We build service robots to order for railway operators, a few at a time for one station. Several now ask for a robot that carries a traveller's luggage through the concourse to a chosen place.

1. It carries one cabin case, about 360 × 240 × 530 mm, upright, up to 30 kg. The traveller lifts it no higher than 600 mm. Points for tying the case take 200 N each.
2. For gates and lifts: at most 850 mm long, 750 mm wide and 1,250 mm high. It turns on the spot within a 1.1 m circle.
3. Empty mass 70 kg, so that three people can lift it.
4. It drives at 1 m/s on the level, and more slowly on ramps up to 5 degrees, dry or wet. It crosses lift sills 10 mm high.
5. It drives for 8 hours on a charge. The dock has two floor contacts, 30 V and 20 A, and must charge it even when it is switched off.
6. It stops short of people, stairs and platform edges, with safety-rated devices (ISO 13849-1, PL d). If it does touch someone at its slowest speed, it presses with no more than 50 N. Its front stands a 300 N blow.
7. Staff at the rear need an emergency stop, a key switch, ON and OFF, a 3.5 inch screen and a choice of four destinations. A dead robot can be pushed away by one person.
8. Wet cases drip on it. Water must run off to the floor and stay out of the electrics.
9. Battery, fuses and drives are reached from outside with hand tools, with the luggage deck in place.
10. We expect 20 a year, in orders of two to ten. Colours, lettering and operator controls change with the customer. We can spend €25,000 on tooling in all, and €25,000 on each robot.

## Design

**1. What the station asks of the wheels**

The groups add up to about 76 kg: frame and tower 34, two drive units with wheels 13.4, casters 1.8, battery 10, electronics 6, covers 11. Laden, that is 106 kg. A 5 degree ramp pulls back with 106 × 9.81 × sin 5° = 91 N, and rolling adds about 20 N. I take a grip of 0.6 on a dry floor and 0.3 on a wet one.

**2. Turning in 1.1 m: the axle goes in the middle**

Two driven wheels steer by their difference in speed. With the axle at the rear end, the front corner would swing at about 650 mm radius, a 1.3 m circle. In the middle it swings at 477 mm. Four swivel casters then carry the ends.

**3. Keeping the tyres down where the ramp begins**

With six wheels on a rigid frame, the driven ones would hang in the air at the foot of a ramp: 235 × 270 / 505 × tan 5° = 11 mm. So each drive unit slides on two upright 12 mm rods, with 15 mm down and 10 up. Two springs of 84 N and 6.7 kg of unsprung mass put 233 N on each tyre. Together that is 466 N, less than the empty weight, so the casters stay down too. It pulls 280 N dry and 140 N wet; a wet ramp asks 111 N.

**4. Torque to use all the grip**

280 N at a 100 mm radius is 14 N m a wheel. A 200 W motor (0.64 N m) behind 16:1 gives 10 before losses. The 400 W motor with the same gearbox is rated 17 N m at the wheel, with a 54 N m peak. The gearbox bearings take 2,250 N; half the laden robot is 520 N. The brake holds 1.3 × 16 = 21 N m, where the ramp asks 4.6. A pull knob in the front slot lifts each brake by cable, so a dead robot rolls.

**5. A frame of three plates**

A welded frame would need a jig, and machining after welding for the rods. Instead, laser-cut plates set where everything stands, and sawn 30 × 30 profile stands between them.
- The bottom plate is 6.35 mm steel. It seats the rods and keeps weight low.
- The middle plate is 6.35 mm aluminium. It holds the rods' tops and the electronics.
- The deck plate is 4.76 mm aluminium. Treated as a strip 380 wide over a 450 span, 300 N gives 33,750 / 1,435 = 24 MPa.

**6. Where the case stands**

A low platform behind the drive would lengthen the robot. The deck lies over the electronics instead, with its rim at 510 mm. The case's middle is 132 mm behind the axle, and the rear casters touch at 185 to 235, so the load stays between the casters. A tower ahead of the case stops it rolling forward and gives camera and guards their height. Rim and hood have notches crossed by 4 mm steel pins. At 200 N over a 30 mm notch a pin sees 1,500 / 6.28 = 239 MPa, which suits hardened stainless.

**7. Touch comes last**

A laser scanner looks through a slot between bumper and front shell. Area guards cover front, flanks and rear, and four floor sensors look for edges. From 1 m/s the robot brakes at 1.2 m/s², which a wet floor gives: 417 + 63 mm of response = 480 mm, which the scanner's field must cover.

The bumper has 20 mm of free stroke. Trip, 30 ms of delay and braking take 2 + 7.5 + 26 = 35.5 mm from 250 mm/s, its creep on ramps and in reverse, which is too much. From 100 mm/s they take 2 + 3 + 4.2 = 9 mm, and 16 down a wet ramp. So the drives' safe speed holds 100 mm/s wherever the bumper is the only guard. Its two springs then press with 24.6 + 0.65 × 16 = 35 N.

A push at the corner, 240 mm out, on sliders 89.5 mm long would make 2 × 0.2 × 240 / 89.5 = 1.07 times its own force in friction on plain bushes: they jam. Ball bushings do not.

**8. Covers chosen with €25,000 of tooling in mind**

Injection tools for covers this size would use up the budget on the first one or two. Seven covers are vacuum formed in ABS, which asks for draft, round corners and room for scatter: the M4 screws that come up into front shell, hood and bumper pass 7.5 mm holes or slots under thick washers. Small blocks, lamp pods and light arches are printed in nylon without tools. Paint follows the customer, and the operator plate is laser cut, so its layout changes with a file. Lettering isn't in the model yet; its places and process have to be worked out.

**9. Eight hours, and a dock that always works**

129 W × 8 h = 1,032 Wh. A 25.6 V, 45 Ah battery holds 1,152, of which 90% is 1,037. It stands low at the rear. The dock's contacts feed it ahead of its output switch, through fuses of their own, so a robot that is switched off still charges.

Battery leads are 25 mm², drive leads 10 mm² and motor leads 4 × 2.5 mm², which hang in loops for the suspension. Stop devices run to the safety controller by two channels.

**10. Water**

The deck's well has two drains with hoses to the floor. The deck plate has no windows over the electronics. Tray screws are set in sealant, and rubber laps stand behind the side seams.

**Making**
- Laser cut, some bent: plates, bulkhead, door plate, brackets, battery bay; acrylic, rubber and foam sheets.
- Bored after cutting: the rods' seats in bottom and middle plates.
- Milled: carriers. Turned: wheel hubs and rods. Sawn: profiles, bumper sliders, caster stools.
- Formed and routed: front shell, liner, tray, fascia, bumper, two skirts. Routed from sheet: rear cover.
- Printed: nylon blocks, pods and arches; clear resin lenses.
- Coiled: wheel and bumper springs.
- Etched and assembled: main board.
- Bought: gearmotors, casters, tyres, bushings, battery, drives, computer, safety controller, scanner, sensors, switches.

**Assembly**
1. Front casters, bump switches and battery bay onto the bottom plate.
2. Rods, then the complete drive units from above, bumper slides, springs. A washer and clip keep each wheel spring on its rod, so the middle plate goes on without their force.
3. Lower posts, bulkhead, then the middle plate with rear casters and electronics.
4. Fascia, deck plate, camera, tray, liner, front shell, bumper.
5. Skirts, battery, door, mat.

For service, two screws free the door and two more the battery's clamp. With the door off, two screws free each skirt, and drives and fuses lie behind it.

**Check against the brief**
None of the changes asked for here is in the model yet; all of them hold up its release.
- Case, 30 kg, lift: load and lift met; 24 MPa in the deck plate against a yield of about 190, and 510 mm over the rim, of 600. The well's floor, about 435 × 400 mm, takes the case, but one of the full 240 × 530 mm has only about 5 mm under the hood's edge and must be tipped in. The edge must be cut back there, and loading tried.
- Tie points, 200 N: met for the pins, 239 MPa against a yield of over 1,000; the bonded holders are to be tested.
- Size: met as modelled; 749 × 650 × 1,114 mm over stop button and pods, of 850 × 750 × 1,250. To be checked again with the wider base and the touch strips.
- Turning circle: met as modelled; 0.95 m of 1.1, which will grow with them.
- Mass: missed; about 76 kg, to be weighed. This stays open: weight must come out of the frame, whose heaviest piece is the steel bottom plate, without making it stand less firmly. Question to the buyer: may the battery come out for lifting, and may a fourth person help? Without the battery 66 kg are left, but a base 200 mm wider adds about 0.2 × 0.69 m × 50 kg/m² = 7 kg in its steel plate alone, and the other additions below come on top.
- 1 m/s: met; 1,530 rpm at the motor, where 400 W motors of this size are rated about 3,000.
- 5 degree ramp: met dry, with 280 N of grip against 111. Wet, to be tested; the sums give 140 N of grip against 111.
- 10 mm sill: missed from a standstill. Going forward, the rear casters carry 356 N laden and ask 356 × 25.5 / 27.5 = 330 N, against 280 dry. It must arrive at creep: the lift takes 356 × 0.010 = 3.6 J and rolling 0.5, while 140 N of wet grip over 25.5 mm gives 3.6 J and 106 kg at 250 mm/s bring 3.3. The blow on the edge costs part of that, so it is to be tested wet and laden; if stopped against the sill, the robot must back off for a new run.
- 8 hours: missed over the battery's life. The sum leaves only 5 Wh in hand on a new battery, which is to be tested; aged to 80%, it lasts 1,037 × 0.8 / 129 = 6.4 hours. The added scanners will draw on it too, so a larger one is needed, its size still to be worked out.
- Charging while off: met; the contacts are rated for the dock's 30 V and 20 A, and 25 A fuses lead to charge poles ahead of the output switch.
- Safety-rated devices: missed as it stands. The small area guards at flanks, front and rear and the M12 floor sensors are specified as rated, but at their size only unrated ones are sold. PL d laser scanners must replace them, some aimed at the floor; their places, mass and price have to be worked out. Stopping short of people and edges: to be tested.
- Touch under 50 N: missed at flanks, pods and rear; at the front 35 N from the springs, to be tested. The bumper does not sense sideways, and in reverse the tyres can press with 280 N. Flanks, pods and rear need soft touch strips that stop the drives; how thick, for 50 N, has to be worked out.
- 300 N blow: to be tested.
- Rear controls and battery access: met; emergency stop, key switch, ON, OFF, 3.5 inch screen and four destination buttons are drawn, and the battery comes out behind four screws.
- Pushing a dead robot away: to be tested; the gearboxes turn the motors along.
- Reaching fuses and drives: to be tested; the fuses lie 140 to 240 mm in from the left side.
- Water: to be tested.
- Colours, lettering, controls: missed for lettering, whose places and process have to be worked out; paint and the laser-cut operator plate allow the rest.
- Cost and tooling: not costed. The forming tools together, and one robot with the scanners added, each have to be priced against €25,000 before release. Formed covers, printed blocks and laser-cut plates are chosen with both in mind.
- A weakness outside the list: a sideways push of about 125 N at 1,050 mm height would overturn it empty. That follows from its width and mass. Base and casters must go wider, within 750 mm and the 1.1 m circle. That allows about 100 mm more a side, for 125 + 76 × 9.81 × 100 / 1,050 = 196 N; whether this is enough for someone leaning on the tower has to be worked out.

design.py (build123d, millimetres) builds the pieces and their assembly, and ends with product, the parts list, where each made piece names the folder of its shop programs. Part 1 of 4:

FILE: design.py
"""Station luggage robot. +y is the way it drives, +x its right; the origin lies on the floor under the middle of the drive axle."""

import functools
import math

from build123d import *


SIDES = (-1, 1)


def tan(degrees):
    return math.tan(math.radians(degrees))


def around(at, dx, dy):
    """The corners of a hole pattern; two only if dx or dy is 0."""
    return sorted({(at[0] + sx * dx, at[1] + sy * dy) for sx in SIDES for sy in SIDES})


def pairs(*points):
    """Each point (x, y) on the left, then each on the right."""
    return [(side * x, y) for side in SIDES for x, y in points]


# ---------------------------------------------------------------- levels of the frame
PLATE_T, DECK_T, SHEET_T, STEEL_T, BAY_T = 6.35, 4.76, 2.28, 4.76, 1.52
BASE_TOP, LOWER_POST_L, UPPER_POST_L, UPRIGHT_L = 52, 174, 236, 500
BASE_Z = BASE_TOP - PLATE_T
MID_Z = BASE_TOP + LOWER_POST_L
MID_TOP = MID_Z + PLATE_T
DECK_Z = MID_TOP + UPPER_POST_L
DECK_TOP = DECK_Z + DECK_T
EDGE_BREAK = 0.3  # round the outline of bottom plate, middle plate, bulkhead and door plate, on both faces
CLEAR = {3: 3.4, 4: 4.5, 5: 5.5, 6: 6.6}  # clearance holes
FLOAT_HOLE, FLOAT_SLOT, WASHER = 7.5, 8, (12, 4.3, 1.6)  # the covers' M4 screws have 1.75 of float, for the scatter of forming

# ---------------------------------------------------------------- outer body
WALL, SHELL_WALL = 4, 3.8  # formed ABS covers; the deep front shell thins more
SEAM = 1.2
SKIRT_SEAM, SHELL_SEAM = 2, 4  # over the skirts, and behind the front shell, where a white seal fills it; wider than the scatter of forming
BOND = 0.1  # adhesive line behind a cover
REAR_Y, FRONT_Y = -290, 425
SKIRT_Z, SKIRT_HALF, CORNER_R = 40, 253, 30
WAIST_Z, WAIST_OUT, LEAN = 220, 5, 1.5  # the upper body stands out at the waist, and leans in from there
REAR_SEAM_X, SIDE_SEAM_Y = 200, 134
STEP_Z, STEP_SLOPE = 303, 30
RIM_Z, RIM_WIDTH, RIM_R, BROW_Z = 510, 27, 9, 443
SPLIT_Z = 560  # seam between deck tray and liner
BOW, SHOULDER_R, HOOD_SLOPE, HOOD_Z = 28, 82, 41, 1054  # the hood's slope passes HOOD_Z over the axle
HOLLOW_R, CHEEK_DRAFT, CHEEK_FLUSH_Y = 52, 1.2, 215  # the cheeks' outer faces close in toward the rear
LINER_EDGE_Y, HOOD_SEAM_Y = -4, 20  # the light arch lies between these
WELL_Z, WELL_DRAFT, WELL_REAR_Y, WELL_CORNER_R, WELL_COVE_R = DECK_TOP + WALL, 3, -259, 22, 8


def on_hood(y, radius=0):
    return (y, HOOD_Z + y * tan(HOOD_SLOPE), radius)


# Side views, as corners (y, z, radius).
NOSE = [(FRONT_Y, 0, 0), (FRONT_Y, 260, 1500), (350, 740, 1200), on_hood(138, 98), on_hood(-330), (-330, 0, 0)]
HOOD = [(360, 400, 0), on_hood(360), on_hood(-330), (-330, 400, 0)]
UNDER_RIM = [(-330, RIM_Z, 0), (174, RIM_Z, 70), (180, 770, 500), (95, 955, 150), (-100, 1065, 0), (-100, 1500, 0), (500, 1500, 0), (500, 200, 0), (-330, 200, 0)]
GREY = [(-330, BROW_Z, 0), (-192, BROW_Z, 200), (-10, 380, 200), (152, 380, 110), (228, 505, 150), (228, 770, 600), (128, 975, 120), (HOOD_SEAM_Y, 1035, 14), (HOOD_SEAM_Y, 1400, 0), (-330, 1400, 0)]
LIGHT = [(200, 950, 0), (128, 950, 20), (90, 980, 100), (LINER_EDGE_Y, 1024, 10), (LINER_EDGE_Y, 1400, 0), (200, 1400, 0)]
OVER_STEP = [(-330, STEP_Z, 0), (-198, STEP_Z, 150), (0, WAIST_Z, 260), (330, WAIST_Z, 0), (330, 700, 0), (-330, 700, 0)]
HOLLOW = [(272, 400, 0), (256, 760, 500), (150, 985, 90), (-200, 1005, 0), (-200, 400, 0)]
WELL_FRONT_Y = HOLLOW[0][0] + (HOLLOW[1][0] - HOLLOW[0][0]) * (SPLIT_Z - HOLLOW[0][1]) / (HOLLOW[1][1] - HOLLOW[0][1])
LEDGE = [(142, 400, 0), (150, 507, 8), (222, 509, 8), (226, 528, 6), (258, 530, 22), (276, 575, 0), (400, 575, 0), (400, 400, 0)]

# Strap notches, each crossed by a pin.
NOTCH_R, NOTCH_DEPTH, NOTCH_REAR_X, NOTCH_SIDE_Y, NOTCH_HOOD_X = 15, 18, 173, (-170, 56), 143
HOOD_NOTCH_Y = 0  # the bottom of the notches in the hood

# Rear face, as corners (x, z, radius).
FASCIA_TOP = [(260, BROW_Z, 0), (165, BROW_Z, 30), (134, 490, 20)]
FASCIA_STEP = [(260, STEP_Z + 2, 0), (153, STEP_Z + 2, 30), (128, 328, 30)]
FASCIA_LOW_Z, STEP_HEIGHT = 302, 3
RECESS_W, RECESS_H, RECESS_Z, RECESS_DEPTH, RECESS_DRAFT, RECESS_R = 236, 146, 411, 18, 20, 18
WINDOW_AT, WINDOW_SIZE, WINDOW_BEVEL, WINDOW_LAP, WINDOW_T = (-172, 408), (28, 44), 3, 6, 2
KEY_ROW_X, KEY_ROW_Z, KEY_SIZE, BUTTON_SIZE, SWITCH_HOLE = (-90, -30, 30, 90), 357, 20, 18, 16.2
PANEL_W, PANEL_H, PANEL_Z, PANEL_CUTOUT = 177, 90, 425, (146, 82)
PANEL_STUDS = around((0, PANEL_Z), 81, 34)
SCREEN_SIZE = (70, 53)
STOP_AT, RELEASE_AT, ON_AT, OFF_AT, LOCK_AT = (-58, 449), (-58, 399), (58, 454), (58, 425), (58, 396)
DOOR_T, DOOR_SPLIT_Z, DOOR_CHAMFER = 5, 162, 4
DOOR_NOTCH = [(104, SKIRT_Z, 14), (86, 70, 14)]
MARKER_X, MARKER_Z, MARKER_SIZE, MARKER_R = 147, 231, (63, 47), 6

BUMPER_TOP_Z, BUMPER_REAR_Y, BUMPER_HALF, BUMPER_EDGE_R = 172, 160, 256, 6
SONAR_X, SONAR_Z, SONAR_D = (-120, 0, 120), 120, 18
# The bumper leads the front shell by more than its stroke, at the corners too.
BUMPER_PLAN = [(-BUMPER_HALF, 60, 0), (BUMPER_HALF, 60, 0), (BUMPER_HALF, FRONT_Y + 4, SHOULDER_R), (0, FRONT_Y + 30, 800), (-BUMPER_HALF, FRONT_Y + 4, SHOULDER_R)]
LID_SCREWS = ((221, 262), (198, 342))
# The camera looks down: its 55 degree field takes in the floor from 0.4 m ahead of the bumper up to the horizon.
CAMERA_Z, CAMERA_PORT, CAMERA_TILT, LENS_BACK, LENS_UP = 650, (100, 70, 16), 25, 28, 30
# Two area guards of 90 degrees look out of the front shell, each turned down from its face by a bezel.
# The lower sees the floor from 0.3 m ahead of the casters on; the upper sees the tower's whole height from 0.35 m ahead of the crown on.
FRONT_GUARDS, BEZEL_TILT, BEZEL_PORT, BEZEL_FLANGE, BEZEL_FACE, BEZEL_DEPTH = ((390, 480), (243, 960)), 35, (58, 28, 5), (72, 48, 2), (60, 24), 8
BEZEL_PLAY = 0.3  # a side, round the spigot: room for paint and for the scatter of printing and routing; the flange covers it
AREA_GUARD, GUARD_EARS_L, GUARD_EAR_Z, GUARD_EAR_T, GUARD_SCREW_X, GUARD_PILOT = (34, 16, 12), 50, 3, 2.5, 21, 2.3
FLANK_SCREW_AT, FLANK_PAD = (260, 600), (14, 4.5)  # half way up, a screw on each side ties the front shell to the liner
SHELL_PULL, BROW_RISE = HOOD_SLOPE + 3, 16  # the shell leaves its tool forward and up; its lower edge arches over the scanner

POD_Y, POD_Z, POD_LENGTH, POD_W, POD_H, POD_R = -22, 429, 72, 56, 46, 10
POD_SCREWS, POD_CABLE_AT, POD_CABLE_HOLE, LENS_H, LENS_FROM, LENS_WALL = ((17, 0), (-20, 0)), (-3, 0), 12, 19, 28, 1.5
POD_GUARD_AT = (-6, 22.5, 40)  # an area guard looks down out of each pod, over all the floor that the flank sweeps in a turn
EDGE_SENSOR_AT, EDGE_SENSOR_D = (16, 395), 12

MAT_T = 3
CASE_AT = (40, -132, WELL_Z + MAT_T)
CASE_W, CASE_D, CASE_H, CASE_R, CASE_LIFT, CASE_WHEEL_D = 352, 216, 456, 48, 60, 50
CASE_WHEELS, CASE_FEET = around((0, 0), 130, 68), around((0, 0), 132, 76)
POCKET_Z, FACET_W, FACET_H, FACET_RISE = 248, 43.5, 67, 9
TRAY_SCREWS = pairs((170, -220), (170, -65), (170, 90))  # set in sealant, under the mat
DRAINS, DRAIN_D, DRAIN_HEAD, DRAIN_BORE, HOSE_D, HOSE_HOLE = pairs((200, -124)), 12, 18, 8, 14, 16  # from the well to the floor
HOOD_SCREW_X, HOOD_SCREW_Y = 128, 58
MAT_SIZE, MAT_Y = (412, 378), -55
PIN_D, PIN_L, PIN_Z, ANCHOR_L, ANCHOR_Z = 4, 45, 501, 52, 484
HOOD_PIN_AT, HOOD_PIN_WAY = (-9, 1024), (1, 0.1, -0.06)  # they follow the hood's bow
RIM_X, STOP_TRAVEL = 235, 4
LAMP_ROOM, ARCH_SKIN, ARCH_RIB, ARCH_RIB_T, LIGHT_LEAD_AT = (20, 18), 2, 16, 2.5, (20, 13, 1036)
LIGHT_EDGE, LIGHT_W, LIGHT_T, LIGHT_PLAY = 4, 6, 1.6, 1  # over the shoulder the groove bends the strip edgewise, at R30
SEAL_W, SEAL_T, SEAL_FROM_Y = 7, 6, 150  # the front shell's sponge seal is squeezed by a third, which is more than the scatter of forming
LAP_T, LAP_BEAD, LAP_BOND, LAP_REACH = 1.5, 0.6, 6, 11  # a rubber lap behind each seam of the skirts: bonded to the fixed cover, it presses on the skirt
FASCIA_LAP_Z, SHELL_LAP_Z = (316, BROW_Z - LAP_REACH), (233, 373)
GASKET_T, GASKET_GAP = 1, 0.8  # under the operator plate

# ---------------------------------------------------------------- frame
PLATE_HALF, PLATE_REAR_Y, MID_REAR_Y, NOSE_HALF, NOSE_STEP_Y, NOSE_Y = 248, REAR_Y + DOOR_T + SHEET_T, -274, 228, 158, 410
PROFILE, SLOT_FLOOR, CORE_D, END_THREAD, HEAD_BORE = 30, 6, 5, 18, 11  # 30 x 30 profile with 8 mm slots, its core tapped M6
LOWER_POSTS, UPPER_POSTS = pairs((228, -258), (215, 119)), pairs((225, -215), (225, 165))
TOWER_X, TOWER_Y, CAMERA_RAIL_Z, TIE_Z, LINER_SCREW_Z = 110, 295, 600, 450, (640, 695)
UPRIGHTS = pairs((TOWER_X, TOWER_Y))
TOP_RAIL_L, CAMERA_RAIL_L, CAMERA_SCREW_X, CAMERA_SIZE = 2 * TOWER_X + PROFILE, 2 * TOWER_X - PROFILE, 18, (61, 26)
BULKHEAD_SCREWS, BULKHEAD_PORT_Z = [(x, 149) for x in (-170, 0, 170)], 115
PORT_D, BATTERY_PORT, FRONT_PORT, MOTOR_PORTS = 50, (0, -48), (0, 72), pairs((66, 72))
DOOR_SCREW_X, DOOR_SCREW_Z, DOOR_TAB_X, DOOR_TAB_L, EDGE_THREAD = 72, BASE_Z + PLATE_T / 2, 114, 11, 12  # the door's screws stand in the notch of the rear cover
RIB_X, RIB_W, RIB_FOOT_Y, RIB_FOOT_T, RIB_TOP_Y = 137, 18, -252, 6, -274
CLEAT_L, CLEAT_H, CLEAT_REACH, CLEAT_RELIEF, SHELL_CLEAT_Y, BUMPER_BOLT = 26, 20, 12, 2, (196, 236), 24
INSERT_D, INSERT_L, INSERT_HOLE, LINER_WEB = 5, 8, 12, 3.5
# A skirt slides straight on: two jaws take the middle plate's edge and carry it, and two pegs catch in grommets and hold its top edge in.
# One screw is reached through the scanner's slot, the other behind the door.
JAW_X, JAW_Y, JAW_GAP, JAW_T, JAW_WEB_X = 232, (-130, SIDE_SEAM_Y - CLEAT_L / 2), 0.5, 5, 243
PEG_Z, PEG_D, PEG_BULB, PEG_L, PEG_FOOT, GROMMET_D, GROMMET_LIP = 348, 8, 9.6, 15, 24, 14, 1.5
SKIRT_SCREW_X, SKIRT_SCREW_Z, SKIRT_EAR_X, SKIRT_EAR_T = 240, 198, 190, 6
BACKER_X, BACKER_Y, BACKER_W, BACKER_Z = 246.5, (-100, 80), 60, 330  # tabs of the deck plate, behind the seam of tray and skirt; they carry the grommets

# ---------------------------------------------------------------- running gear
WHEEL_D, WHEEL_W, HUB_D, HUB_BORE, HUB_Z, WEB_T, HUB_PILOT, HUB_PCD, HUB_BOLTS = 200, 50, 170, 156, 14, 6, 40, 56, 6
AXLE_Z, CARRIER_X, CARRIER_T, CARRIER_SQUARE, CARRIER_L, EAR_LOW, EAR_R = WHEEL_D / 2, 178, 25.4, 100, 170, 27, 7
EAR_TOP = CARRIER_SQUARE / 2  # the ears with the bushes reach EAR_TOP above the axle and EAR_LOW below it
RATIO, GEARBOX_D, GEARBOX_FLANGE, GEARBOX_FLANGE_T, GEARBOX_BOLT, OUTPUT_Z, SPIGOT_L = 16, 84, 96, 10, 40, 52, 6
MOTOR_SQUARE, MOTOR_PILOT, MOTOR_PCD, MOTOR_FLANGE_T, STATOR_L, BRAKE_L, ENCODER_L = 60, 50, 70, 7, 96, 22, 20  # 60 mm servo flange
SHAFT_D, SHAFT_L, KEY_W, KEY_L, SUN_D = 14, 30, 5, 20, 22  # its shaft 14 x 30, with a key 5 x 5 to DIN 6885
MOTOR_PLUGS = {"motor": (86, 18), "brake": (107, 11), "encoder": (124, 11)}  # back from the flange, size
# Each brake has a hand lever, which a knob in the scanner's slot pulls by a cable: with both knobs locked out, a dead robot is pushed away.
LEVER_BACK, LEVER_L, LEVER_T, LEVER_PIN, LEVER_SWING, SHEATH_BACK, SHEATH_D = 115, 62, 3, 5, 6.5, 70, 5
KNOB_X, KNOB_Z, KNOB_D, KNOB_TRAVEL, KNOB_BARREL, KNOB_BARREL_L = 135, 196, 26, 7, 12, 34
ROD_D, ROD_Y, BUSH_D, BUSH_L, RING_T, SLEEVE_L = 12, 70, 16, 20, 6, 62
SEAT_D, SEAT_DEPTH, TOMMY_D, TOMMY_Z = ROD_D + 0.02, 3, 4, 32  # each rod stands in a bored seat, 12 H7; a bar in its cross hole holds it for the screws
TOP_SEAT_D, TOP_SEAT_LEAD = ROD_D + 0.1, 0.8  # the upper seats are wider, so that the middle plate drops onto all four rods
ROD_L = LOWER_POST_L + 2 * SEAT_DEPTH
ROD_X = CARRIER_X - CARRIER_T / 2
RODS = pairs((ROD_X, -ROD_Y), (ROD_X, ROD_Y))
# A washer under a clip (DIN 6799) keeps each spring on its rod, so the middle plate goes on and comes off without their force.
KEEPER, CLIP, GROOVE_W, SPRING_TOP = (24, 13, 2.5), (20, 10, 1.2), 1.3, MID_Z - 4
GROOVE_Z = MID_Z + SEAT_DEPTH - SPRING_TOP - KEEPER[2] - CLIP[2]
SPRING_L = SPRING_TOP - AXLE_Z - EAR_TOP
# 15 down and 10 up. At the foot of a 5 degree ramp the floor lies 11 below the line of the casters; the wheels follow it up to 6.8 degrees.
DROOP, BUMP = AXLE_Z - EAR_LOW - BASE_TOP - RING_T, SPRING_L - SLEEVE_L
# 84 N a spring and 233 N on each tyre; 156 N at the foot of the ramp. The casters keep 283 N of the empty robot; a locked stop on a dry floor only just unloads the rear ones.
WHEEL_SPRING = {"wire": 2.5, "outer": 25, "active_coils": 10, "free_length": 96, "fitted_length": SPRING_L}
STOOL_W, STOOL_H, STOOL_L, STOOL_R, STOOL_BOLTS = 76.2, 127, 64, 9.5, (22, 16)  # tube 5 x 3 x 3/16 inch
REAR_CASTER, FRONT_CASTER = (156, -210), (168, 295)  # the rear ones swing just inside the door, well behind the load; the front ones stand as far out as the bumper allows
CASTERS, CASTER_D, CASTER_W, CASTER_H, CASTER_TRAIL, CASTER_PLATE, CASTER_PLATE_T, CASTER_BOLT, CASTER_HOLE = pairs(REAR_CASTER, FRONT_CASTER), 75, 26, MID_Z - STOOL_H, 25, 60, 3, 24, 144
REAR_MOUTH_X, FRONT_MOUTH = (128, 211), 120  # the casters' bays leave 10 round the treads, and are open to the plate's edge
BRIDGE_W, BRIDGE_SPAN, BRIDGE_L, BRIDGE_BOLTS, WING_L, STEEL_R = 64, CASTER_HOLE, 206, (22, 92), 88, 5

# The bumper slides back on two more rods, which stand on wings of the caster bridges; sealed ball bushings keep it from jamming when a corner is hit.
# Its free stroke covers a stop from APPROACH, laden and down a wet ramp too; above that speed the scanner stops the robot short of contact.
# Then come the sleeves, and 4 further on bulkhead and bottom plate; the switches have 5 more to go.
SLIDE_X, SLIDE_Y, SLIDE_Z, SLIDE_W, SLIDE_BOLT, SLIDE_FOOT_Z = 213, 166, 136, 26, 32, CASTER_H + STEEL_T
BUMPER_TRAVEL, SLIDER_W, SLIDER_H, SLIDER_IN = 20, 45, 30, 15
BALL_BUSH_D, BALL_BUSH_L, BALL_BUSH_PLAY = 21, 30, 0.02  # LM12UU, set in retaining compound
BUMPER_SPRING = {"wire": 1.4, "outer": 23, "active_coils": 12, "free_length": 120, "fitted_length": SLEEVE_L + BUMPER_TRAVEL}
SLIDER_Y = SLIDE_Y + BUMPER_SPRING["fitted_length"] + KEEPER[2]  # a washer keeps spring and sleeve off the bushing's seal
SLIDER_L = SLIDE_Y + ROD_L - RING_T - SLIDER_Y
BUMPER_CLEAT_Y = [SLIDER_Y + SLIDER_L / 2 + end * BUMPER_BOLT for end in SIDES]
BUMP_SWITCHES, BUMP_SWITCH_BOLT, PLUNGER_Z, PLUNGER_D, PLUNGER_TRAVEL, PLUNGER_PRESSED = pairs((60, 378)), 18, 11, 8, 30, 0.5
CREEP = 250  # mm a second, with the protective fields on: in a warning field, near a drop, on ramps, and in reverse
APPROACH = 100  # mm a second: the drives' safe speed wherever the bumper is the only guard
NEAR_FIELD = 400  # above APPROACH the protective fields reach at least so far ahead of the bumper
PLUNGER_TRIP = 2.5  # the bump switches' contacts are open from here on

# ---------------------------------------------------------------- supply and electronics
BATTERY_SIZE, BAY_Y, BAY_L, BAY_HALF, BAY_H, PAD_SIZE = (170, 204, 164), -271, 208, 87, 120, (150, 30, 6)  # the pad is squeezed by a third
BAY_STUDS, CLAMP_X, CLAMP_Z, CLAMP_H, SOCKET_Z, SOCKET_SIZE, SOCKET_BOLT = pairs((60, 46), (60, 176)), 105, 70, 36, 95, (56, 26), 36
# The battery has 2 of room at each side and 3 under the guides. Foam with a slip film centres it and holds it down, so that its socket carries no load.
SOCKET_FLOAT, SIDE_PAD, TOP_PAD = 2, (150, 40, 3), (25, 100, 12)
GUIDE_X, GUIDE_SIZE, GUIDE_Y, GUIDE_BOLT, GUIDE_WEB = 40, (34, 160, 5.5), -160, 61, 3
FOOT_T = 3  # the mounting flange of each bought unit
CHARGER_AT, CHARGER_BOLTS, IMU_AT, IMU_BOLTS = (0, 300), (38, 0), (0, 20), (0, 24)
DRIVERS, DRIVER_SIZE, DRIVER_BOLTS = pairs((88, -32)), (70, 106, 35), (25, 58)
COMPUTER_AT, COMPUTER_SIZE, COMPUTER_BOLTS = (-105, 165), (146, 110, 44), (79, 40)
RADIO_AT, RADIO_SIZE, RADIO_BOLTS = (0, 255), (86, 44, 24), (49, 0)
SCANNER_AT, SCANNER_SIZE, SCANNER_BOLTS, SCANNER_HOLE = (0, 345), (80, 80, 48), (46, 30), 70
SPEAKER_AT, FAN_AT, VENT_BOLTS, FAN_SIZE = (-180, 275), (180, 275), (25, 25), (60, 60, 25)
CONVERTERS, CONVERTER_SIZE, CONVERTER_BOLTS = {"12 V": (-178, 0), "5 V": (178, 0)}, (50, 90, 30), (0, 51)
# The rear guards look through the black panel, which passes infrared. A foam mask, squeezed against it, parts emitter and receiver:
# what the panel's outer face throws back lands within 13 of the emitter's middle, and the receiver's opening begins at 19.
REAR_GUARDS, GUARD_SIZE, GUARD_BOLTS, GUARD_EYE_Z, GUARD_WINDOW = pairs((72, -258)), (50, 24, 36), (32, 0), 22, (56, 44)
SNOUT, EYE_X, EYE_D, MASK_T, MASK_HOLE = (46, 22, 12), 13, 8, 4.5, 14
FLOOR_SENSORS, FLOOR_SENSOR_L = pairs((204, -261), (212, 370)), 40  # they look down beyond each caster: the rear ones from the middle plate, through the casters' bays
RAIL_Y, RAIL_L, RAIL_W, RAIL_H, RAIL_SCREW_X = -145, 380, 35, 7.5, (-180, 0, 180)  # DIN rail 35 x 7.5
MODULE_D, MODULE_ROW = 84, 34
MODULES = {  # left end, width of each way, height
    "0 V": (-182, (9, 9, 9, 13, 13, 18), 46),
    "fuses": (-108, (9, 9, 9, 9, 13, 13, 18), 58),
    "charge fuses": (-24, (9, 9), 58),
    "contactor": (-2, (13, 13, 9, 9), 78),
    "pre-charge": (46, (9, 9), 58),
    "safety": (68, (9,) * 13, 86),
}
BOARD_AT, BOARD_SIZE, BOARD_T, BOARD_BOLTS, SPACER_H = (105, 160), (160, 100), 1.6, (74, 44), 8
BOARD_ROWS = (("computer", "sonar 1", "sonar 2", "sonar 3", "IMU", "keys", "on off", "supply"), ("left edge", "left pod", "rear sensor", "arch", "right pod", "right edge", "fan"))
BOARD_PLUGS = {name: ((k - (len(row) - 1) / 2) * 17, y) for row, y in zip(BOARD_ROWS, (-32, 32)) for k, name in enumerate(row)}


# ================================================================ shapes that the covers are cut from
def half_width(z):
    return SKIRT_HALF + WAIST_OUT - (z - WAIST_Z) * tan(LEAN)


def rear_face(z):
    return REAR_Y - WAIST_OUT + (z - WAIST_Z) * tan(LEAN)


def rounded(before, corner, after, radius):
    """Start, middle and end of the arc that rounds a corner."""
    back, on = (before - corner).normalized(), (after - corner).normalized()
    half = math.radians(back.get_angle(on)) / 2
    return corner + back * radius / math.tan(half), corner + (back + on).normalized() * radius * (1 / math.sin(half) - 1), corner + on * radius / math.tan(half)


def outline(corners, inset=0.0):
    """A face from corners (u, v, radius), drawn in by inset all round."""
    if sum((b[0] - a[0]) * (b[1] + a[1]) for a, b in zip(corners, [*corners[1:], corners[0]])) > 0:
        corners = corners[::-1]
    spots = [Vector(u, v) for u, v, _ in corners]
    bends = [rounded(spots[k - 1], spot, spots[(k + 1) % len(spots)], corners[k][2]) if corners[k][2] else (spot,) for k, spot in enumerate(spots)]
    edges = []
    for bend, following in zip(bends, [*bends[1:], bends[0]]):
        edges += [Edge.make_three_point_arc(*bend)] if len(bend) > 1 else []
        edges.append(Edge.make_line(bend[-1], following[0]))
    with BuildSketch() as sketch:
        add(Face(Wire(edges)))
        if inset:
            offset(amount=-inset, kind=Kind.INTERSECTION)
    face = sketch.sketch.face()
    return face if face.normal_at().Z > 0 else -face


def both_sides(corners):
    """Corners of a right half, followed by those of the left."""
    return [*corners, *((-u, v, radius) for u, v, radius in reversed(corners))]


def folded(points, thickness, radius):
    """The section of a bent sheet that lies to the left of the line through the points."""
    spots = [Vector(point) for point in points]
    normals = [Vector(a.Y - b.Y, b.X - a.X).normalized() for a, b in zip(spots, spots[1:])]
    near, far = [], []
    for spot, a, b in zip(spots, [normals[0], *normals], [*normals, normals[-1]]):
        turn, other = a.cross(b).Z, spot + (a + b) * thickness / (1 + a.dot(b))
        near.append((spot.X, spot.Y, (abs(turn) > 0.01) * (radius + thickness * (turn > 0))))
        far.append((other.X, other.Y, (abs(turn) > 0.01) * (radius + thickness * (turn < 0))))
    return outline(near + far[::-1])


def turned(*corners):
    """A solid of revolution about Z from corners (r, z)."""
    with BuildPart() as part:
        revolve(Plane.XZ * outline([(*corner, 0)[:3] for corner in corners]), Axis.Z)
    return part.part


def discs(points, d):
    with BuildSketch() as sketch:
        with Locations(*points):
            Circle(d / 2)
    return sketch.sketch


UP = (Align.CENTER, Align.CENTER, Align.MIN)
DOWN = (Align.CENTER, Align.CENTER, Align.MAX)
FLIP = Rot(180, 0, 0)


def across(corners, inset=0.0):
    """A side view drawn right across the robot."""
    with BuildPart() as part:
        extrude(Plane.YZ * outline(corners, inset), amount=300, both=True)
    return part.part


def side_edges(part, keep):
    """The edges round the two flat sides whose middles pass the test."""
    sides = [face for face in part.faces().filter_by(GeomType.PLANE) if abs(face.normal_at().X) > 0.99]
    return [edge for face in sides for edge in face.edges() if keep(edge @ 0.5)]


def rim_edges(part, inset):
    """The sharp edges that the rim shares with the outer faces and with the hollow."""
    line = Plane.YZ * outline(UNDER_RIM, inset).outer_wire()
    on_rim = lambda edge: all(line.distance_to((0, (edge @ t).Y, (edge @ t).Z)) < 0.01 for t in (0, 0.3, 0.7, 1))
    rim = [face for face in part.faces() if all(on_rim(edge) for edge in face.edges())]
    edges = [edge for face in rim for edge in face.edges()]
    on_seam = lambda edge: abs((edge @ 0).Z - (edge @ 1).Z) < 0.01 and abs((edge @ 0).Z - SPLIT_Z) < 30
    return [edge for edge in edges if sum(edge.is_same(other) for other in edges) == 1 and not on_seam(edge)]


def bowed(corners, inset, keep, draft=0.0):
    """A side view lofted across the robot with a bow, between the leaning sides, its shoulders rounded."""
    reach = half_width(0) + 4
    with BuildPart() as part:
        loft([Plane.YZ.offset(x) * outline(corners, inset + BOW * (x / reach) ** 2) for x in (-reach, 0, reach)])
        for side in SIDES:
            split(bisect_by=Plane((side * half_width(0), CHEEK_FLUSH_Y, 0), z_dir=(side, -tan(draft), tan(LEAN))).offset(-inset), keep=Keep.BOTTOM)
        fillet(side_edges(part, keep), SHOULDER_R - inset)
    return part.part


@functools.cache
def nose(inset):
    """The tower's outer body, from the floor over the crown."""
    return bowed(NOSE, inset, lambda p: p.Z > 50 and p.Y > -280)


@functools.cache
def hood(inset, draft=CHEEK_DRAFT):
    """The crown's rear slope, running straight on."""
    return bowed(HOOD, inset, lambda p: p.Z > 1000 and abs(p.Y) < 280, draft)


@functools.cache
def upper_body(inset):
    """The base above the waist, leaning in on all sides."""
    with BuildPart() as part:
        with BuildSketch(Plane.XY.offset(WAIST_Z - 20)):
            z = WAIST_Z - 20
            radius = CORNER_R + half_width(z) - SKIRT_HALF
            add(outline(both_sides([(half_width(z), rear_face(z), radius), (half_width(z), 320, 0)]), inset))
        extrude(amount=SPLIT_Z + 32 - WAIST_Z - inset, taper=LEAN)
    return part.part


@functools.cache
def hollow(outset):
    """The liner's hollow, which faces the load."""
    half = half_width(SPLIT_Z) - RIM_WIDTH + outset
    with BuildPart() as part:
        add(across(HOLLOW, -outset))
        for side in SIDES:  # the cheeks lean as the sides do, and open toward the rear
            split(bisect_by=Plane((side * half, 195, SPLIT_Z), z_dir=(side, tan(LEAN), tan(LEAN))), keep=Keep.BOTTOM)
        fillet(side_edges(part, lambda p: p.Z > 450 and p.Y > -150), HOLLOW_R + outset)
    return part.part


@functools.cache
def well(outset):
    """The deck's well, with the ledge at its front."""
    draft = (SPLIT_Z - WELL_Z + outset) * tan(WELL_DRAFT)
    half = half_width(SPLIT_Z) - RIM_WIDTH
    with BuildPart() as part:
        with BuildSketch(Plane.XY.offset(WELL_Z - outset)):
            add(outline(both_sides([(half, WELL_REAR_Y, WELL_CORNER_R), (half, WELL_FRONT_Y, HOLLOW_R)]), draft - outset))
        extrude(amount=120, taper=-WELL_DRAFT)
        fillet(part.edges().group_by(Axis.Z)[0], WELL_COVE_R + outset)
        add(across(LEDGE, outset), mode=Mode.SUBTRACT)
    return part.part


@functools.cache
def liner_body(inset):
    with BuildPart() as part:
        add(hood(inset))
        add(across(UNDER_RIM, inset), mode=Mode.INTERSECT)
        split(bisect_by=Plane.XY.offset(SPLIT_Z - 8 - inset / 2))
        add(hollow(inset), mode=Mode.SUBTRACT)
        fillet(rim_edges(part.part, inset), RIM_R - inset)
    return part.part


@functools.cache
def tray_body(inset):
    with BuildPart() as part:
        add(upper_body(inset))
        add(across(UNDER_RIM, inset), mode=Mode.INTERSECT)
        add(well(inset), mode=Mode.SUBTRACT)
        fillet(rim_edges(part.part, inset), RIM_R - inset)
    return part.part


@functools.cache
def skirt_body(inset):
    """The base's right side, with the wavy step at which the upper part stands out."""
    plan = both_sides([(SKIRT_HALF, REAR_Y, CORNER_R), (SKIRT_HALF, 280, 0)])
    lift = inset * tan(STEP_SLOPE / 2)
    change = Plane.XZ.offset(-REAR_Y - CORNER_R - 10)
    with BuildPart() as side_step:
        foot = Plane.YZ.offset(SKIRT_HALF - inset - 2) * Pos(0, lift - 2 / tan(STEP_SLOPE)) * outline(OVER_STEP)
        extrude(foot, amount=40, dir=(tan(STEP_SLOPE), 0, 1))
        with Locations((0, 0, STEP_Z + 30)):
            Box(600, 600, 300, align=(Align.CENTER, Align.CENTER, Align.MIN))
        split(bisect_by=change, keep=Keep.BOTTOM)
    with BuildPart() as part:
        extrude(Plane.XY.offset(STEP_Z + lift - 2 / tan(STEP_SLOPE)) * outline(plan, inset + 2), amount=SPLIT_Z - STEP_Z, taper=-STEP_SLOPE)
        split(bisect_by=change)
        add(side_step.part)
        add(upper_body(inset), mode=Mode.INTERSECT)
        extrude(Plane.XY.offset(SKIRT_Z - 20 + inset) * outline(plan, inset), amount=STEP_Z + 50 - SKIRT_Z)
    return part.part


@functools.cache
def bumper_body(inset):
    with BuildPart() as part:
        with BuildSketch(Plane.XY.offset(BUMPER_TOP_Z - inset)):
            add(outline(BUMPER_PLAN, inset + (BUMPER_TOP_Z - SKIRT_Z - inset) * tan(LEAN)))
        extrude(amount=SKIRT_Z - 20 - BUMPER_TOP_Z + inset, taper=-LEAN)
        fillet([edge for edge in part.edges().group_by(Axis.Z)[-1] if (edge @ 0.5).Y > 100], BUMPER_EDGE_R - inset)
    return part.part


# The fascia is drawn flat: X across, Y up the leaning rear face (Y is z), Z outward.
FASCIA = Location((0, rear_face(0), 0), (90 - LEAN, 0, 0))


@functools.cache
def fascia_body(inset):
    shift = inset * tan(STEP_SLOPE / 2)
    with BuildPart() as part:
        with BuildSketch(Plane.XY.offset(-STEP_HEIGHT - inset)):
            add(outline(both_sides([(280, FASCIA_LOW_Z - 30, 0), (280, 560, 0)]), inset))
        extrude(amount=-40 + 2 * inset)
        pad = both_sides([(FASCIA_STEP[0][0], 540, 0), *FASCIA_STEP])
        loft([Plane.XY.offset(rise - STEP_HEIGHT - inset) * outline(pad, shift + rise / tan(STEP_SLOPE)) for rise in (-0.5, STEP_HEIGHT)], ruled=True)
        with BuildSketch(Plane.XY.offset(-RECESS_DEPTH - inset)):
            grow = inset * tan(45 - RECESS_DRAFT / 2) - RECESS_DEPTH * tan(RECESS_DRAFT)
            with Locations((0, RECESS_Z)):
                RectangleRounded(RECESS_W + 2 * grow, RECESS_H + 2 * grow, RECESS_R + grow)
        extrude(amount=RECESS_DEPTH + 5, taper=-RECESS_DRAFT, mode=Mode.SUBTRACT)
        level = lambda z: next(face for face in part.faces().filter_by(Plane.XY) if abs(face.center().Z - z) < 0.01)
        fillet(level(-inset).inner_wires()[0].edges(), 5 - inset)
        fillet(level(-RECESS_DEPTH - inset).edges(), 2 + inset)
    return part.part


# ================================================================ covers
def notch(depth):
    """A strap notch, open toward +y, its bottom depth below the origin."""
    with BuildSketch() as sketch:
        with Locations((0, 30 - depth)):
            SlotOverall(60, 2 * NOTCH_R, rotation=90)
    return sketch.sketch


def hood_notches():
    with BuildPart() as part:
        with BuildSketch(Plane.XY.offset(1000)):
            with Locations(*[Location((side * NOTCH_HOOD_X, HOOD_NOTCH_Y, 0), 180) for side in SIDES]):
                add(notch(0))
        extrude(amount=100)
    return part.part


def fascia_opening(inset=0.0):
    return outline(both_sides([(FASCIA_TOP[0][0], 200, 0), *FASCIA_TOP]), inset)


def side_plane(side, y, z):
    """On the leaning side: X to the left as seen from inside, Y up, Z outward."""
    return Plane((side * half_width(z), y, z), x_dir=(0, side, 0), z_dir=(side, 0, tan(LEAN)))


def plane_on(wire, y, z, out):
    """At the place of a side view's outline that is nearest to (y, z): X across, Z square to the outline and toward out."""
    spot = wire.closest_points(Vector(y, z))[0]
    way = wire.tangent_at(spot)
    normal = Vector(0, way.Y, -way.X)
    return Plane((0, spot.X, spot.Y), x_dir=(1, 0, 0), z_dir=normal * math.copysign(1, normal.dot(Vector(out))))


def camera_plane():
    return plane_on(outline(NOSE).outer_wire(), 360, CAMERA_Z, (0, 1, 0))


def bezel_planes():
    """On the front shell; Y points down its face."""
    return [plane_on(outline(NOSE).outer_wire(), y, z, (0, 1, 0)) for y, z in FRONT_GUARDS]


def camera_seat():
    """The camera's back; Z is the way it looks."""
    window, way = camera_plane(), Vector(0, 1, -tan(CAMERA_TILT)).normalized()
    lens = window.origin - window.z_dir * LENS_BACK - window.y_dir * LENS_UP
    return Plane(lens - way * CAMERA_SIZE[1], x_dir=(1, 0, 0), z_dir=way)


def camera_port(gap=0.0):
    with BuildSketch() as sketch:
        RectangleRounded(CAMERA_PORT[0] - 2 * gap, CAMERA_PORT[1] - 2 * gap, CAMERA_PORT[2] - gap)
    return sketch.sketch


def hood_screws():
    """Under the hood; Z points down into the hollow."""
    return [Pos(side * HOOD_SCREW_X, 0, 0) * Location(plane_on(outline(HOLLOW).outer_wire(), HOOD_SCREW_Y, 990, (0, 0, -1))) for side in SIDES]


def flank_place(side, y, z):
    """Z outward, X toward the rear; Y is up on the left and down on the right."""
    return Location(Plane((side * half_width(z), y, z), x_dir=(0, -1, 0), z_dir=(side, 0, tan(LEAN))))


def pod_place(side):
    return flank_place(side, POD_Y, POD_Z)


def flank_screws():
    return [flank_place(side, *FLANK_SCREW_AT) for side in SIDES]


def tray_holes():
    """Place and size of each hole in the tray's sides."""
    in_pod = [*((at, CLEAR[4]) for at in POD_SCREWS), (POD_CABLE_AT, POD_CABLE_HOLE)]
    return [(pod_place(side) * Pos(at), d) for side in SIDES for at, d in in_pod] + [(Location(side_plane(side, *EDGE_SENSOR_AT)), EDGE_SENSOR_D + 0.2) for side in SIDES]


def sonar_places():
    """On the bumper's front; Z outward."""
    edge = outline(BUMPER_PLAN, (SONAR_Z - SKIRT_Z) * tan(LEAN)).outer_wire()
    spots = [edge.closest_points(Vector(x, FRONT_Y))[0] for x in SONAR_X]
    ways = [edge.tangent_at(spot) for spot in spots]
    return [Location(Plane((spot.X, spot.Y, SONAR_Z), x_dir=way, z_dir=Vector(way.Y, -way.X, 0) * math.copysign(1, -way.X) + Vector(0, 0, tan(LEAN)))) for spot, way in zip(spots, ways)]


@functools.cache
def make_front_shell():
    with BuildPart() as part:
        add(nose(0))
        add(nose(SHELL_WALL), mode=Mode.SUBTRACT)
        split(bisect_by=Plane.XY.offset(WAIST_Z))
        add(across(GREY, -SHELL_SEAM), mode=Mode.SUBTRACT)
        with Locations((0, SIDE_SEAM_Y + SEAM, 0)):
            Box(600, 600, BROW_Z + 50, align=(Align.CENTER, Align.MAX, Align.MIN), mode=Mode.SUBTRACT)
        split(bisect_by=Plane((0, FRONT_Y, WAIST_Z + BROW_RISE), z_dir=(0, -tan(SHELL_PULL), 1)))
        extrude(camera_plane() * camera_port(), amount=15, both=True, mode=Mode.SUBTRACT)
        with BuildSketch(*bezel_planes()):
            RectangleRounded(*BEZEL_PORT)
        extrude(amount=15, both=True, mode=Mode.SUBTRACT)
        with Locations(*flank_screws()):
            Hole(CLEAR[4] / 2, 8)
    return part.part


def beyond_liner():
    """In side view, what lies ahead of the liner's outer edge."""
    with BuildSketch() as sketch:
        add(outline([(-100, SPLIT_Z - 20, 0), (400, SPLIT_Z - 20, 0), (400, 1350, 0), (-100, 1350, 0)]))
        add(outline(GREY), mode=Mode.SUBTRACT)
        add(outline(LIGHT), mode=Mode.ADD)
    return sketch.sketch


@functools.cache
def make_liner():
    with BuildPart() as part:
        add(liner_body(0))
        split(bisect_by=Plane.XY.offset(SPLIT_Z + SEAM / 2))
        split(bisect_by=Plane.XZ.offset(-300))
        add(liner_body(WALL), mode=Mode.SUBTRACT)
        with BuildPart(mode=Mode.SUBTRACT):
            extrude(Plane.YZ * beyond_liner(), amount=300, both=True)
            add(hollow(WALL + 6), mode=Mode.SUBTRACT)
        add(hood_notches(), mode=Mode.SUBTRACT)
        with Locations(*hood_screws()):
            Hole(FLOAT_HOLE / 2, 8)
    return part.part


@functools.cache
def make_deck_tray():
    with BuildPart() as part:
        add(tray_body(0))
        add(tray_body(WALL), mode=Mode.SUBTRACT)
        split(bisect_by=Plane.XY.offset(SPLIT_Z - SEAM / 2), keep=Keep.BOTTOM)
        with BuildPart(mode=Mode.INTERSECT):
            add(across(GREY))
            with Locations((0, 0, WELL_Z - 10)):
                Box(2 * (half_width(SPLIT_Z) - 2.5 * WALL), 2 * (WELL_FRONT_Y + 10), 200, align=(Align.CENTER, Align.CENTER, Align.MIN))
        extrude(Plane.XZ.offset(-REAR_Y - 14) * fascia_opening(), amount=30, mode=Mode.SUBTRACT)
        with BuildSketch(Plane.XZ.offset(-WELL_REAR_Y - 12)):
            with Locations(*[(side * NOTCH_REAR_X, RIM_Z) for side in SIDES]):
                add(notch(NOTCH_DEPTH))
        extrude(amount=60, mode=Mode.SUBTRACT)
        with BuildSketch(Plane.YZ):
            with Locations(*[(y, RIM_Z) for y in NOTCH_SIDE_Y]):
                add(notch(NOTCH_DEPTH))
        extrude(amount=300, both=True, mode=Mode.SUBTRACT)
        with Locations(*[(x, y, WELL_Z) for x, y in TRAY_SCREWS]):
            CounterSinkHole(CLEAR[4] / 2, 9.2 / 2, 8, counter_sink_angle=90)
        with Locations(*[(x, y, WELL_Z) for x, y in DRAINS]):
            CounterSinkHole(DRAIN_D / 2, DRAIN_HEAD / 2, 8, counter_sink_angle=90)
        add([place * Solid.make_cylinder(d / 2, 16, Plane.XY.offset(-8)) for place, d in tray_holes()], mode=Mode.SUBTRACT)
    return part.part


@functools.cache
def make_right_skirt():
    with BuildPart() as part:
        add(skirt_body(0))
        add(skirt_body(WALL), mode=Mode.SUBTRACT)
        with Locations((REAR_SEAM_X + SEAM / 2, SIDE_SEAM_Y, SKIRT_Z)):
            Box(100, 500, SPLIT_Z - 60 - SKIRT_Z, align=(Align.MIN, Align.MAX, Align.MIN), mode=Mode.INTERSECT)
        add(across(GREY, -SKIRT_SEAM), mode=Mode.SUBTRACT)
    return part.part


@functools.cache
def make_left_skirt():
    with BuildPart() as part:
        add(make_right_skirt())
        mirror(about=Plane.YZ, mode=Mode.REPLACE)
    return part.part


def fascia_windows():
    with BuildSketch() as sketch:
        with Locations((0, PANEL_Z)):
            RectangleRounded(*PANEL_CUTOUT, 5)
        with Locations(WINDOW_AT):
            RectangleRounded(*WINDOW_SIZE, 5)
        with Locations(*[(x, KEY_ROW_Z) for x in KEY_ROW_X]):
            Circle(SWITCH_HOLE / 2)
    return sketch.sketch


@functools.cache
def make_fascia():
    with BuildPart() as part:
        add(fascia_body(0))
        add(fascia_body(WALL), mode=Mode.SUBTRACT)
        with Locations((0, FASCIA_LOW_Z, 5)):
            Box(2 * REAR_SEAM_X - SEAM, 300, RECESS_DEPTH + WALL + 8, align=(Align.CENTER, Align.MIN, Align.MAX), mode=Mode.INTERSECT)
        extrude(fascia_opening(SEAM), amount=40, both=True, mode=Mode.INTERSECT)
        extrude(fascia_windows(), amount=40, both=True, mode=Mode.SUBTRACT)
        with BuildSketch(Plane.XY.offset(-WINDOW_BEVEL)):
            with Locations(WINDOW_AT):
                RectangleRounded(*WINDOW_SIZE, 5)
        extrude(amount=WINDOW_BEVEL + 1, taper=-45, mode=Mode.SUBTRACT)
        with Locations(*PANEL_STUDS):
            Hole(CLEAR[3] / 2, 40)
    return part.part


@functools.cache
def make_bumper():
    with BuildPart() as part:
        add(bumper_body(0))
        add(bumper_body(WALL), mode=Mode.SUBTRACT)
        split(bisect_by=Plane.XY.offset(SKIRT_Z))
        split(bisect_by=Plane.XZ.offset(-BUMPER_REAR_Y), keep=Keep.BOTTOM)
        with Locations(*sonar_places()):
            Hole(SONAR_D / 2 + 0.25, 10)
        with Locations(*[(x, y, BUMPER_TOP_Z) for x, y in pairs(*LID_SCREWS)]):
            Hole(CLEAR[5] / 2, 10)
    return part.part


# The door's pieces are drawn flat: X across, Y up (Y is z), Z outward from the door plate.
DOOR = Location((0, REAR_Y + DOOR_T, 0), (90, 0, 0))
DOOR_HALF = REAR_SEAM_X - SEAM / 2

def make_rear_cover():
    with BuildPart() as part:
        extrude(outline(both_sides([(DOOR_HALF, DOOR_SPLIT_Z - 0.3, 0), (DOOR_HALF, SKIRT_Z, 0), *DOOR_NOTCH])), amount=DOOR_T)
        top = part.edges().group_by(Axis.Z)[-1]
        chamfer([edge for edge in top if (edge @ 0.5).Y < 100 and abs((edge @ 0.5).X) < DOOR_HALF - 1], DOOR_CHAMFER)
    return part.part


def make_black_panel():
    with BuildPart() as part:
        with BuildSketch():
            add(outline(both_sides([(DOOR_HALF, DOOR_SPLIT_Z + 0.3, 1), (DOOR_HALF, FASCIA_LOW_Z - SEAM, 1)])))
            with Locations(*[(side * MARKER_X, MARKER_Z) for side in SIDES]):
                RectangleRounded(MARKER_SIZE[0] + 0.4, MARKER_SIZE[1] + 0.4, MARKER_R + 0.2, mode=Mode.SUBTRACT)
        extrude(amount=DOOR_T)
    return part.part


def make_red_marker():
    with BuildPart() as part:
        with BuildSketch():
            RectangleRounded(*MARKER_SIZE, MARKER_R)
        extrude(amount=DOOR_T)
    return part.part


def make_door_plate():
    """It stands on the bottom plate by two tabs, with its tongue behind the fascia's lip; two ears take the screws."""
    low = BASE_TOP + 8
    ear = [(DOOR_SCREW_X + 7, low + 18, 2), (DOOR_SCREW_X + 7, DOOR_SCREW_Z - 6, 5), (DOOR_SCREW_X - 7, DOOR_SCREW_Z - 6, 5), (DOOR_SCREW_X - 7, low + 18, 2)]
    with BuildPart() as part:
        with BuildSketch():
            add(outline(both_sides([(165, FASCIA_LOW_Z + 12, 4), (165, FASCIA_LOW_Z - 4, 2), (DOOR_HALF - 1, FASCIA_LOW_Z - 4, 3), (DOOR_HALF - 1, low, 3), (100, low, 3), (90, low + 18, 8), *ear])))
            add(discs(pairs((DOOR_SCREW_X, DOOR_SCREW_Z)), CLEAR[4]), mode=Mode.SUBTRACT)
            with Locations(*[(x, MID_TOP + GUARD_EYE_Z - SNOUT[1] / 2 - 4) for x, _ in REAR_GUARDS]):  # tall, as the door drops to come off
                RectangleRounded(*GUARD_WINDOW, 5, align=(Align.CENTER, Align.MIN), mode=Mode.SUBTRACT)
        extrude(amount=SHEET_T)
        for side in SIDES:
            extrude(Plane.YZ.offset(side * DOOR_TAB_X) * folded([(low + 5, SHEET_T), (BASE_TOP, SHEET_T), (BASE_TOP, -DOOR_TAB_L)], SHEET_T, SHEET_T), amount=10, both=True)
    return part.part


def light_band(gap):
    """The band of the arch that the light bar lies behind."""
    with BuildPart() as part:
        with BuildSketch(Plane.YZ):
            add(outline(GREY, LIGHT_EDGE - gap))
            add(outline(GREY, LIGHT_EDGE + LIGHT_W + gap), mode=Mode.SUBTRACT)
            add(outline(LIGHT, LIGHT_EDGE - gap), mode=Mode.INTERSECT)
        extrude(amount=300)
        split(bisect_by=Plane.YZ.offset(LIGHT_EDGE - gap))
    return part.part


@functools.cache
def make_right_light_arch():
    with BuildPart() as part:
        add(hood(0))
        add(across(GREY), mode=Mode.INTERSECT)
        add(across(LIGHT, SEAM / 2), mode=Mode.INTERSECT)
        split(bisect_by=Plane.YZ.offset(0.1))  # in two halves
        add(hood(ARCH_RIB), mode=Mode.SUBTRACT)
        with BuildPart(mode=Mode.SUBTRACT):  # a rib stays along the front edge, and stiffens the arch against the shell's seal
            add(hood(WALL))
            add(across(GREY, ARCH_RIB_T), mode=Mode.INTERSECT)
        add(hood_notches(), mode=Mode.SUBTRACT)
        with BuildPart(mode=Mode.SUBTRACT):  # a groove for the light bar leaves a thin skin
            add(hood(ARCH_SKIN))
            add(light_band(LIGHT_PLAY), mode=Mode.INTERSECT)
    return part.part


def make_left_light_arch():
    with BuildPart() as part:
        add(make_right_light_arch())
        mirror(about=Plane.YZ, mode=Mode.REPLACE)
    return part.part


def guard_pocket():
    """The room for an area guard, its two screws and its lead; the origin lies on the guard's face."""
    length, width, depth = AREA_GUARD
    with BuildPart() as part:
        with BuildSketch(Plane.XY.offset(2)):
            RectangleRounded(GUARD_EARS_L + 0.6, width + 0.6, 2.3)
        extrude(amount=-2 - GUARD_EAR_Z - GUARD_EAR_T)
        with BuildSketch():
            RectangleRounded(length + 0.6, width + 0.6, 2.3)
        extrude(amount=-depth - 0.3)
        extrude(discs(pairs((GUARD_SCREW_X, 0)), GUARD_PILOT), amount=-depth - 3)
        Cylinder(3, 2.5 * depth, align=DOWN)
    return part.part


def bezel_seat():
    """The middle of a bezel's slanted face; Z is the way that its guard looks."""
    foot = Plane((0, BEZEL_PORT[1] / 2 + 1, BEZEL_FLANGE[2]), x_dir=(1, 0, 0), z_dir=(0, tan(BEZEL_TILT), 1))
    return foot.location * Pos(0, -BEZEL_FACE[1] / 2)


def make_guard_bezel():
    """Its spigot is bonded in a port of the front shell; the guard is bedded in sealant."""
    (width, height, radius), thick = BEZEL_PORT, BEZEL_FLANGE[2]
    low, high = ((bezel_seat() * Pos(0, end * BEZEL_FACE[1] / 2)).position for end in (1, -1))
    with BuildPart() as part:
        with BuildSketch(Plane.XY.offset(BOND)):
            RectangleRounded(*BEZEL_FLANGE[:2], 8)
        extrude(amount=thick - BOND)
        with BuildSketch(Plane.XY.offset(BOND)):
            RectangleRounded(width - 2 * BEZEL_PLAY, height - 2 * BEZEL_PLAY, radius - BEZEL_PLAY)
        extrude(amount=-BEZEL_DEPTH)
        extrude(Plane.YZ * outline([(low.Y, thick, 0), (high.Y, high.Z, 2), (-low.Y - 4, thick, 0)]), amount=BEZEL_FACE[0] / 2, both=True)
        add(bezel_seat() * guard_pocket(), mode=Mode.SUBTRACT)
    return part.part


# A pod is drawn on the side it stands on: Z outward, Y up or down, X toward the rear.
def pod_body(inset=0.0):
    with BuildPart() as part:
        with BuildSketch(Plane.XY):
            RectangleRounded(POD_W - 2 * inset, POD_H - 2 * inset, POD_R - inset)
        with BuildSketch(Plane.XY.offset(POD_LENGTH - inset)):
            RectangleRounded(POD_W - 6 - 2 * inset, POD_H - 3 - 2 * inset, POD_R - inset)
        loft()
        fillet(part.edges().group_by(Axis.Z)[-1], 6 - inset)
    return part.part


def lens_room(gap, start=4):
    with BuildPart() as part:
        with BuildSketch(Plane.YZ.offset(start + gap)):
            with Locations((0, LENS_FROM + 40)):
                SlotOverall(80 - 2 * gap, LENS_H - 2 * gap, rotation=90)
        extrude(amount=POD_W)
    return part.part


def pod_guard(side):
    """In the pod's underside; Z points to the floor."""
    x, y, z = POD_GUARD_AT
    return Location(Plane((x, side * y, z), x_dir=(0, 0, 1), z_dir=(0, side, 0)))


@functools.cache
def make_right_lamp_pod():
    with BuildPart() as part:
        add(pod_body())
        with BuildSketch():  # root fairing
            RectangleRounded(POD_W + 8, POD_H + 6, POD_R + 3)
        extrude(amount=8, taper=15)
        add(lens_room(0), mode=Mode.SUBTRACT)
        with BuildSketch():  # room for the lamp
            with Locations(POD_CABLE_AT):
                RectangleRounded(*LAMP_ROOM, 1.5)
        extrude(amount=POD_LENGTH - 8, mode=Mode.SUBTRACT)
        extrude(discs(POD_SCREWS, INSERT_D), amount=INSERT_HOLE, mode=Mode.SUBTRACT)
        add(pod_guard(1) * guard_pocket(), mode=Mode.SUBTRACT)
    return part.part


def make_left_lamp_pod():
    with BuildPart() as part:
        add(make_right_lamp_pod())
        mirror(about=Plane.XZ, mode=Mode.REPLACE)
    return part.part


def make_pod_lens():
    """A thin clear cap, open toward the lamp."""
    with BuildPart() as part:
        add(pod_body())
        add(lens_room(0.15), mode=Mode.INTERSECT)
        with BuildPart(mode=Mode.SUBTRACT):
            add(pod_body(LENS_WALL))
            add(lens_room(0.15 + LENS_WALL, start=0), mode=Mode.INTERSECT)
    return part.part


def make_operator_plate():
    with BuildPart() as part:
        with BuildSketch():
            with Locations((0, PANEL_Z)):
                RectangleRounded(PANEL_W, PANEL_H, 6)
                RectangleRounded(*SCREEN_SIZE, 1.2, mode=Mode.SUBTRACT)
            add(discs([STOP_AT, RELEASE_AT, ON_AT, OFF_AT, LOCK_AT], SWITCH_HOLE), mode=Mode.SUBTRACT)
            add(discs(PANEL_STUDS, 3), mode=Mode.SUBTRACT)
        extrude(amount=SHEET_T)
    return part.part


def make_panel_gasket():
    """It is drawn as it is before it is squeezed."""
    with BuildPart() as part:
        with BuildSketch():
            with Locations((0, PANEL_Z)):
                RectangleRounded(PANEL_W, PANEL_H, 6)
                RectangleRounded(*PANEL_CUTOUT, 5, mode=Mode.SUBTRACT)
            add(discs(PANEL_STUDS, CLEAR[3]), mode=Mode.SUBTRACT)
        extrude(amount=GASKET_T)
    return part.part


def make_guard_mask():
    """It is drawn as it is before the black panel squeezes it by a third."""
    with BuildPart() as part:
        with BuildSketch():
            RectangleRounded(*SNOUT[:2], 3)
            add(discs(pairs((EYE_X, 0)), MASK_HOLE), mode=Mode.SUBTRACT)
        extrude(amount=MASK_T)
    return part.part


def make_rear_window():
    """It lies behind the fascia's bevelled opening."""
    with BuildPart() as part:
        with BuildSketch():
            RectangleRounded(WINDOW_SIZE[0] + 2 * WINDOW_LAP, WINDOW_SIZE[1] + 2 * WINDOW_LAP, 5)
        extrude(amount=WINDOW_T)
    return part.part


def make_camera_window():
    with BuildPart() as part:
        extrude(camera_port(0.1), amount=WALL)
    return part.part


def make_deck_mat():
    with BuildPart() as part:
        with BuildSketch():
            RectangleRounded(*MAT_SIZE, 14)
            with Locations(*[(x + math.copysign(10, x), y - MAT_Y) for x, y in DRAINS]):
                SlotOverall(DRAIN_HEAD + 20, DRAIN_HEAD, mode=Mode.SUBTRACT)
        extrude(amount=MAT_T)
    return part.part


# ================================================================ what is bonded behind the covers
# The blocks are bonded in a jig, which holds the cover by its outer face and each block by its holes.
def make_leaning_cleat():
    """It stands on its seat; +x faces the cover, and is relieved where the cover's step passes."""
    face = lambda z, relief=0: (CLEAT_REACH - z * tan(LEAN) - relief, z, 0)
    with BuildPart() as part:
        extrude(Plane.XZ * outline([(-6, 0, 0), face(0, CLEAT_RELIEF), face(CLEAT_H / 2), face(CLEAT_H), (-6, CLEAT_H, 3)]), amount=CLEAT_L / 2, both=True)
        Hole(INSERT_D / 2)
    return part.part


def make_flank_cleat():
    """It is bonded inside the liner's cheek, and reaches forward behind the shell's seal to the flank screw; X is toward the rear, Z outward."""
    seat, start = -SHELL_WALL - BOND - FLANK_PAD[1], FLANK_SCREW_AT[0] - GREY[4][0] + 4
    cheek = lambda x: (x, (FLANK_SCREW_AT[0] - x - CHEEK_FLUSH_Y) * tan(CHEEK_DRAFT) - WALL - BOND, 0)
    back, end = seat - INSERT_L - 1, start + CLEAT_L
    with BuildPart() as part:
        extrude(Plane.XZ * outline([(-8, back, 2), (-8, seat - 2, 0), (-6, seat, 0), (start, seat, 0), cheek(start), cheek(end), (end, seat, 0), (start, back, 4)]), amount=CLEAT_H / 2, both=True)
        Hole(INSERT_D / 2, -back)
    return part.part


def make_flank_pad():
    """It is bonded inside the front shell, and stands further in than the seal."""
    return tube(FLANK_PAD[0], CLEAR[4], FLANK_PAD[1])


def make_skirt_jaw():
    """It slides onto the middle plate's edge, and lies on the plate; +x faces the skirt."""
    face, web, low, mouth = SKIRT_HALF - WALL - BOND - JAW_X, JAW_WEB_X - JAW_X, SKIRT_SCREW_Z - 10 - MID_TOP, -PLATE_T - JAW_GAP
    relieved = face - CLEAT_RELIEF / 2  # where the skirt's step passes
    jaw = [(face, WAIST_Z - 4 - MID_TOP, 0), (relieved, WAIST_Z - 2 - MID_TOP, 0), (relieved, JAW_T, 2), (-6, JAW_T, 1), (-6, 2, 0), (-2, 0, 0), (web, 0, 0)]
    with BuildPart() as part:
        extrude(Plane.XZ * outline([(0, low, 2), (face, low, 0), *jaw, (web, mouth, 0), (3, mouth, 0), (0, mouth - 2, 0)]), amount=CLEAT_L / 2, both=True)
        extrude(Plane.XZ * discs([(SKIRT_SCREW_X - JAW_X, SKIRT_SCREW_Z - MID_TOP)], INSERT_D), amount=CLEAT_L, both=True, mode=Mode.SUBTRACT)
    return part.part


def make_skirt_peg():
    """Its foot is bonded to the leaning skirt, and its bulb catches behind a grommet; Z is outward from the grommet's face, Y up."""
    face = lambda y: (y, half_width(PEG_Z + y) - WALL - BOND - BACKER_X - GROMMET_LIP, 0)
    half, neck = PEG_FOOT / 2, -DECK_T - 2 * GROMMET_LIP
    with BuildPart() as part:
        extrude(Plane.YZ * outline([(-half, 0, 0), (half, 0, 0), face(half), face(-half)]), amount=half, both=True)
        add(turned((0, 0), (PEG_D / 2, 0), (PEG_D / 2, neck), (PEG_BULB / 2, neck - 1.5, 1), (PEG_D / 4, -PEG_L, 1), (0, -PEG_L)))
    return part.part


def make_skirt_ear():
    """From the skirt's rear leg to the middle plate's rear edge; +x is outward, Z aft."""
    start, end = REAR_SEAM_X + 3 - SKIRT_EAR_X, SKIRT_HALF - CORNER_R - 1 - SKIRT_EAR_X
    with BuildPart() as part:
        with BuildSketch():
            add(outline([(-10, -9, 4), (start, -20, 0), (end, -20, 0), (end, 20, 0), (start, 20, 0), (-10, 9, 4)]))
            SlotOverall(FLOAT_SLOT, CLEAR[4], mode=Mode.SUBTRACT)
        extrude(amount=SKIRT_EAR_T)
        with Locations((start, 0)):
            Box(end - start, 40, MID_REAR_Y - REAR_Y - WALL - BOND, align=(Align.MIN, Align.CENTER, Align.MIN))
    return part.part
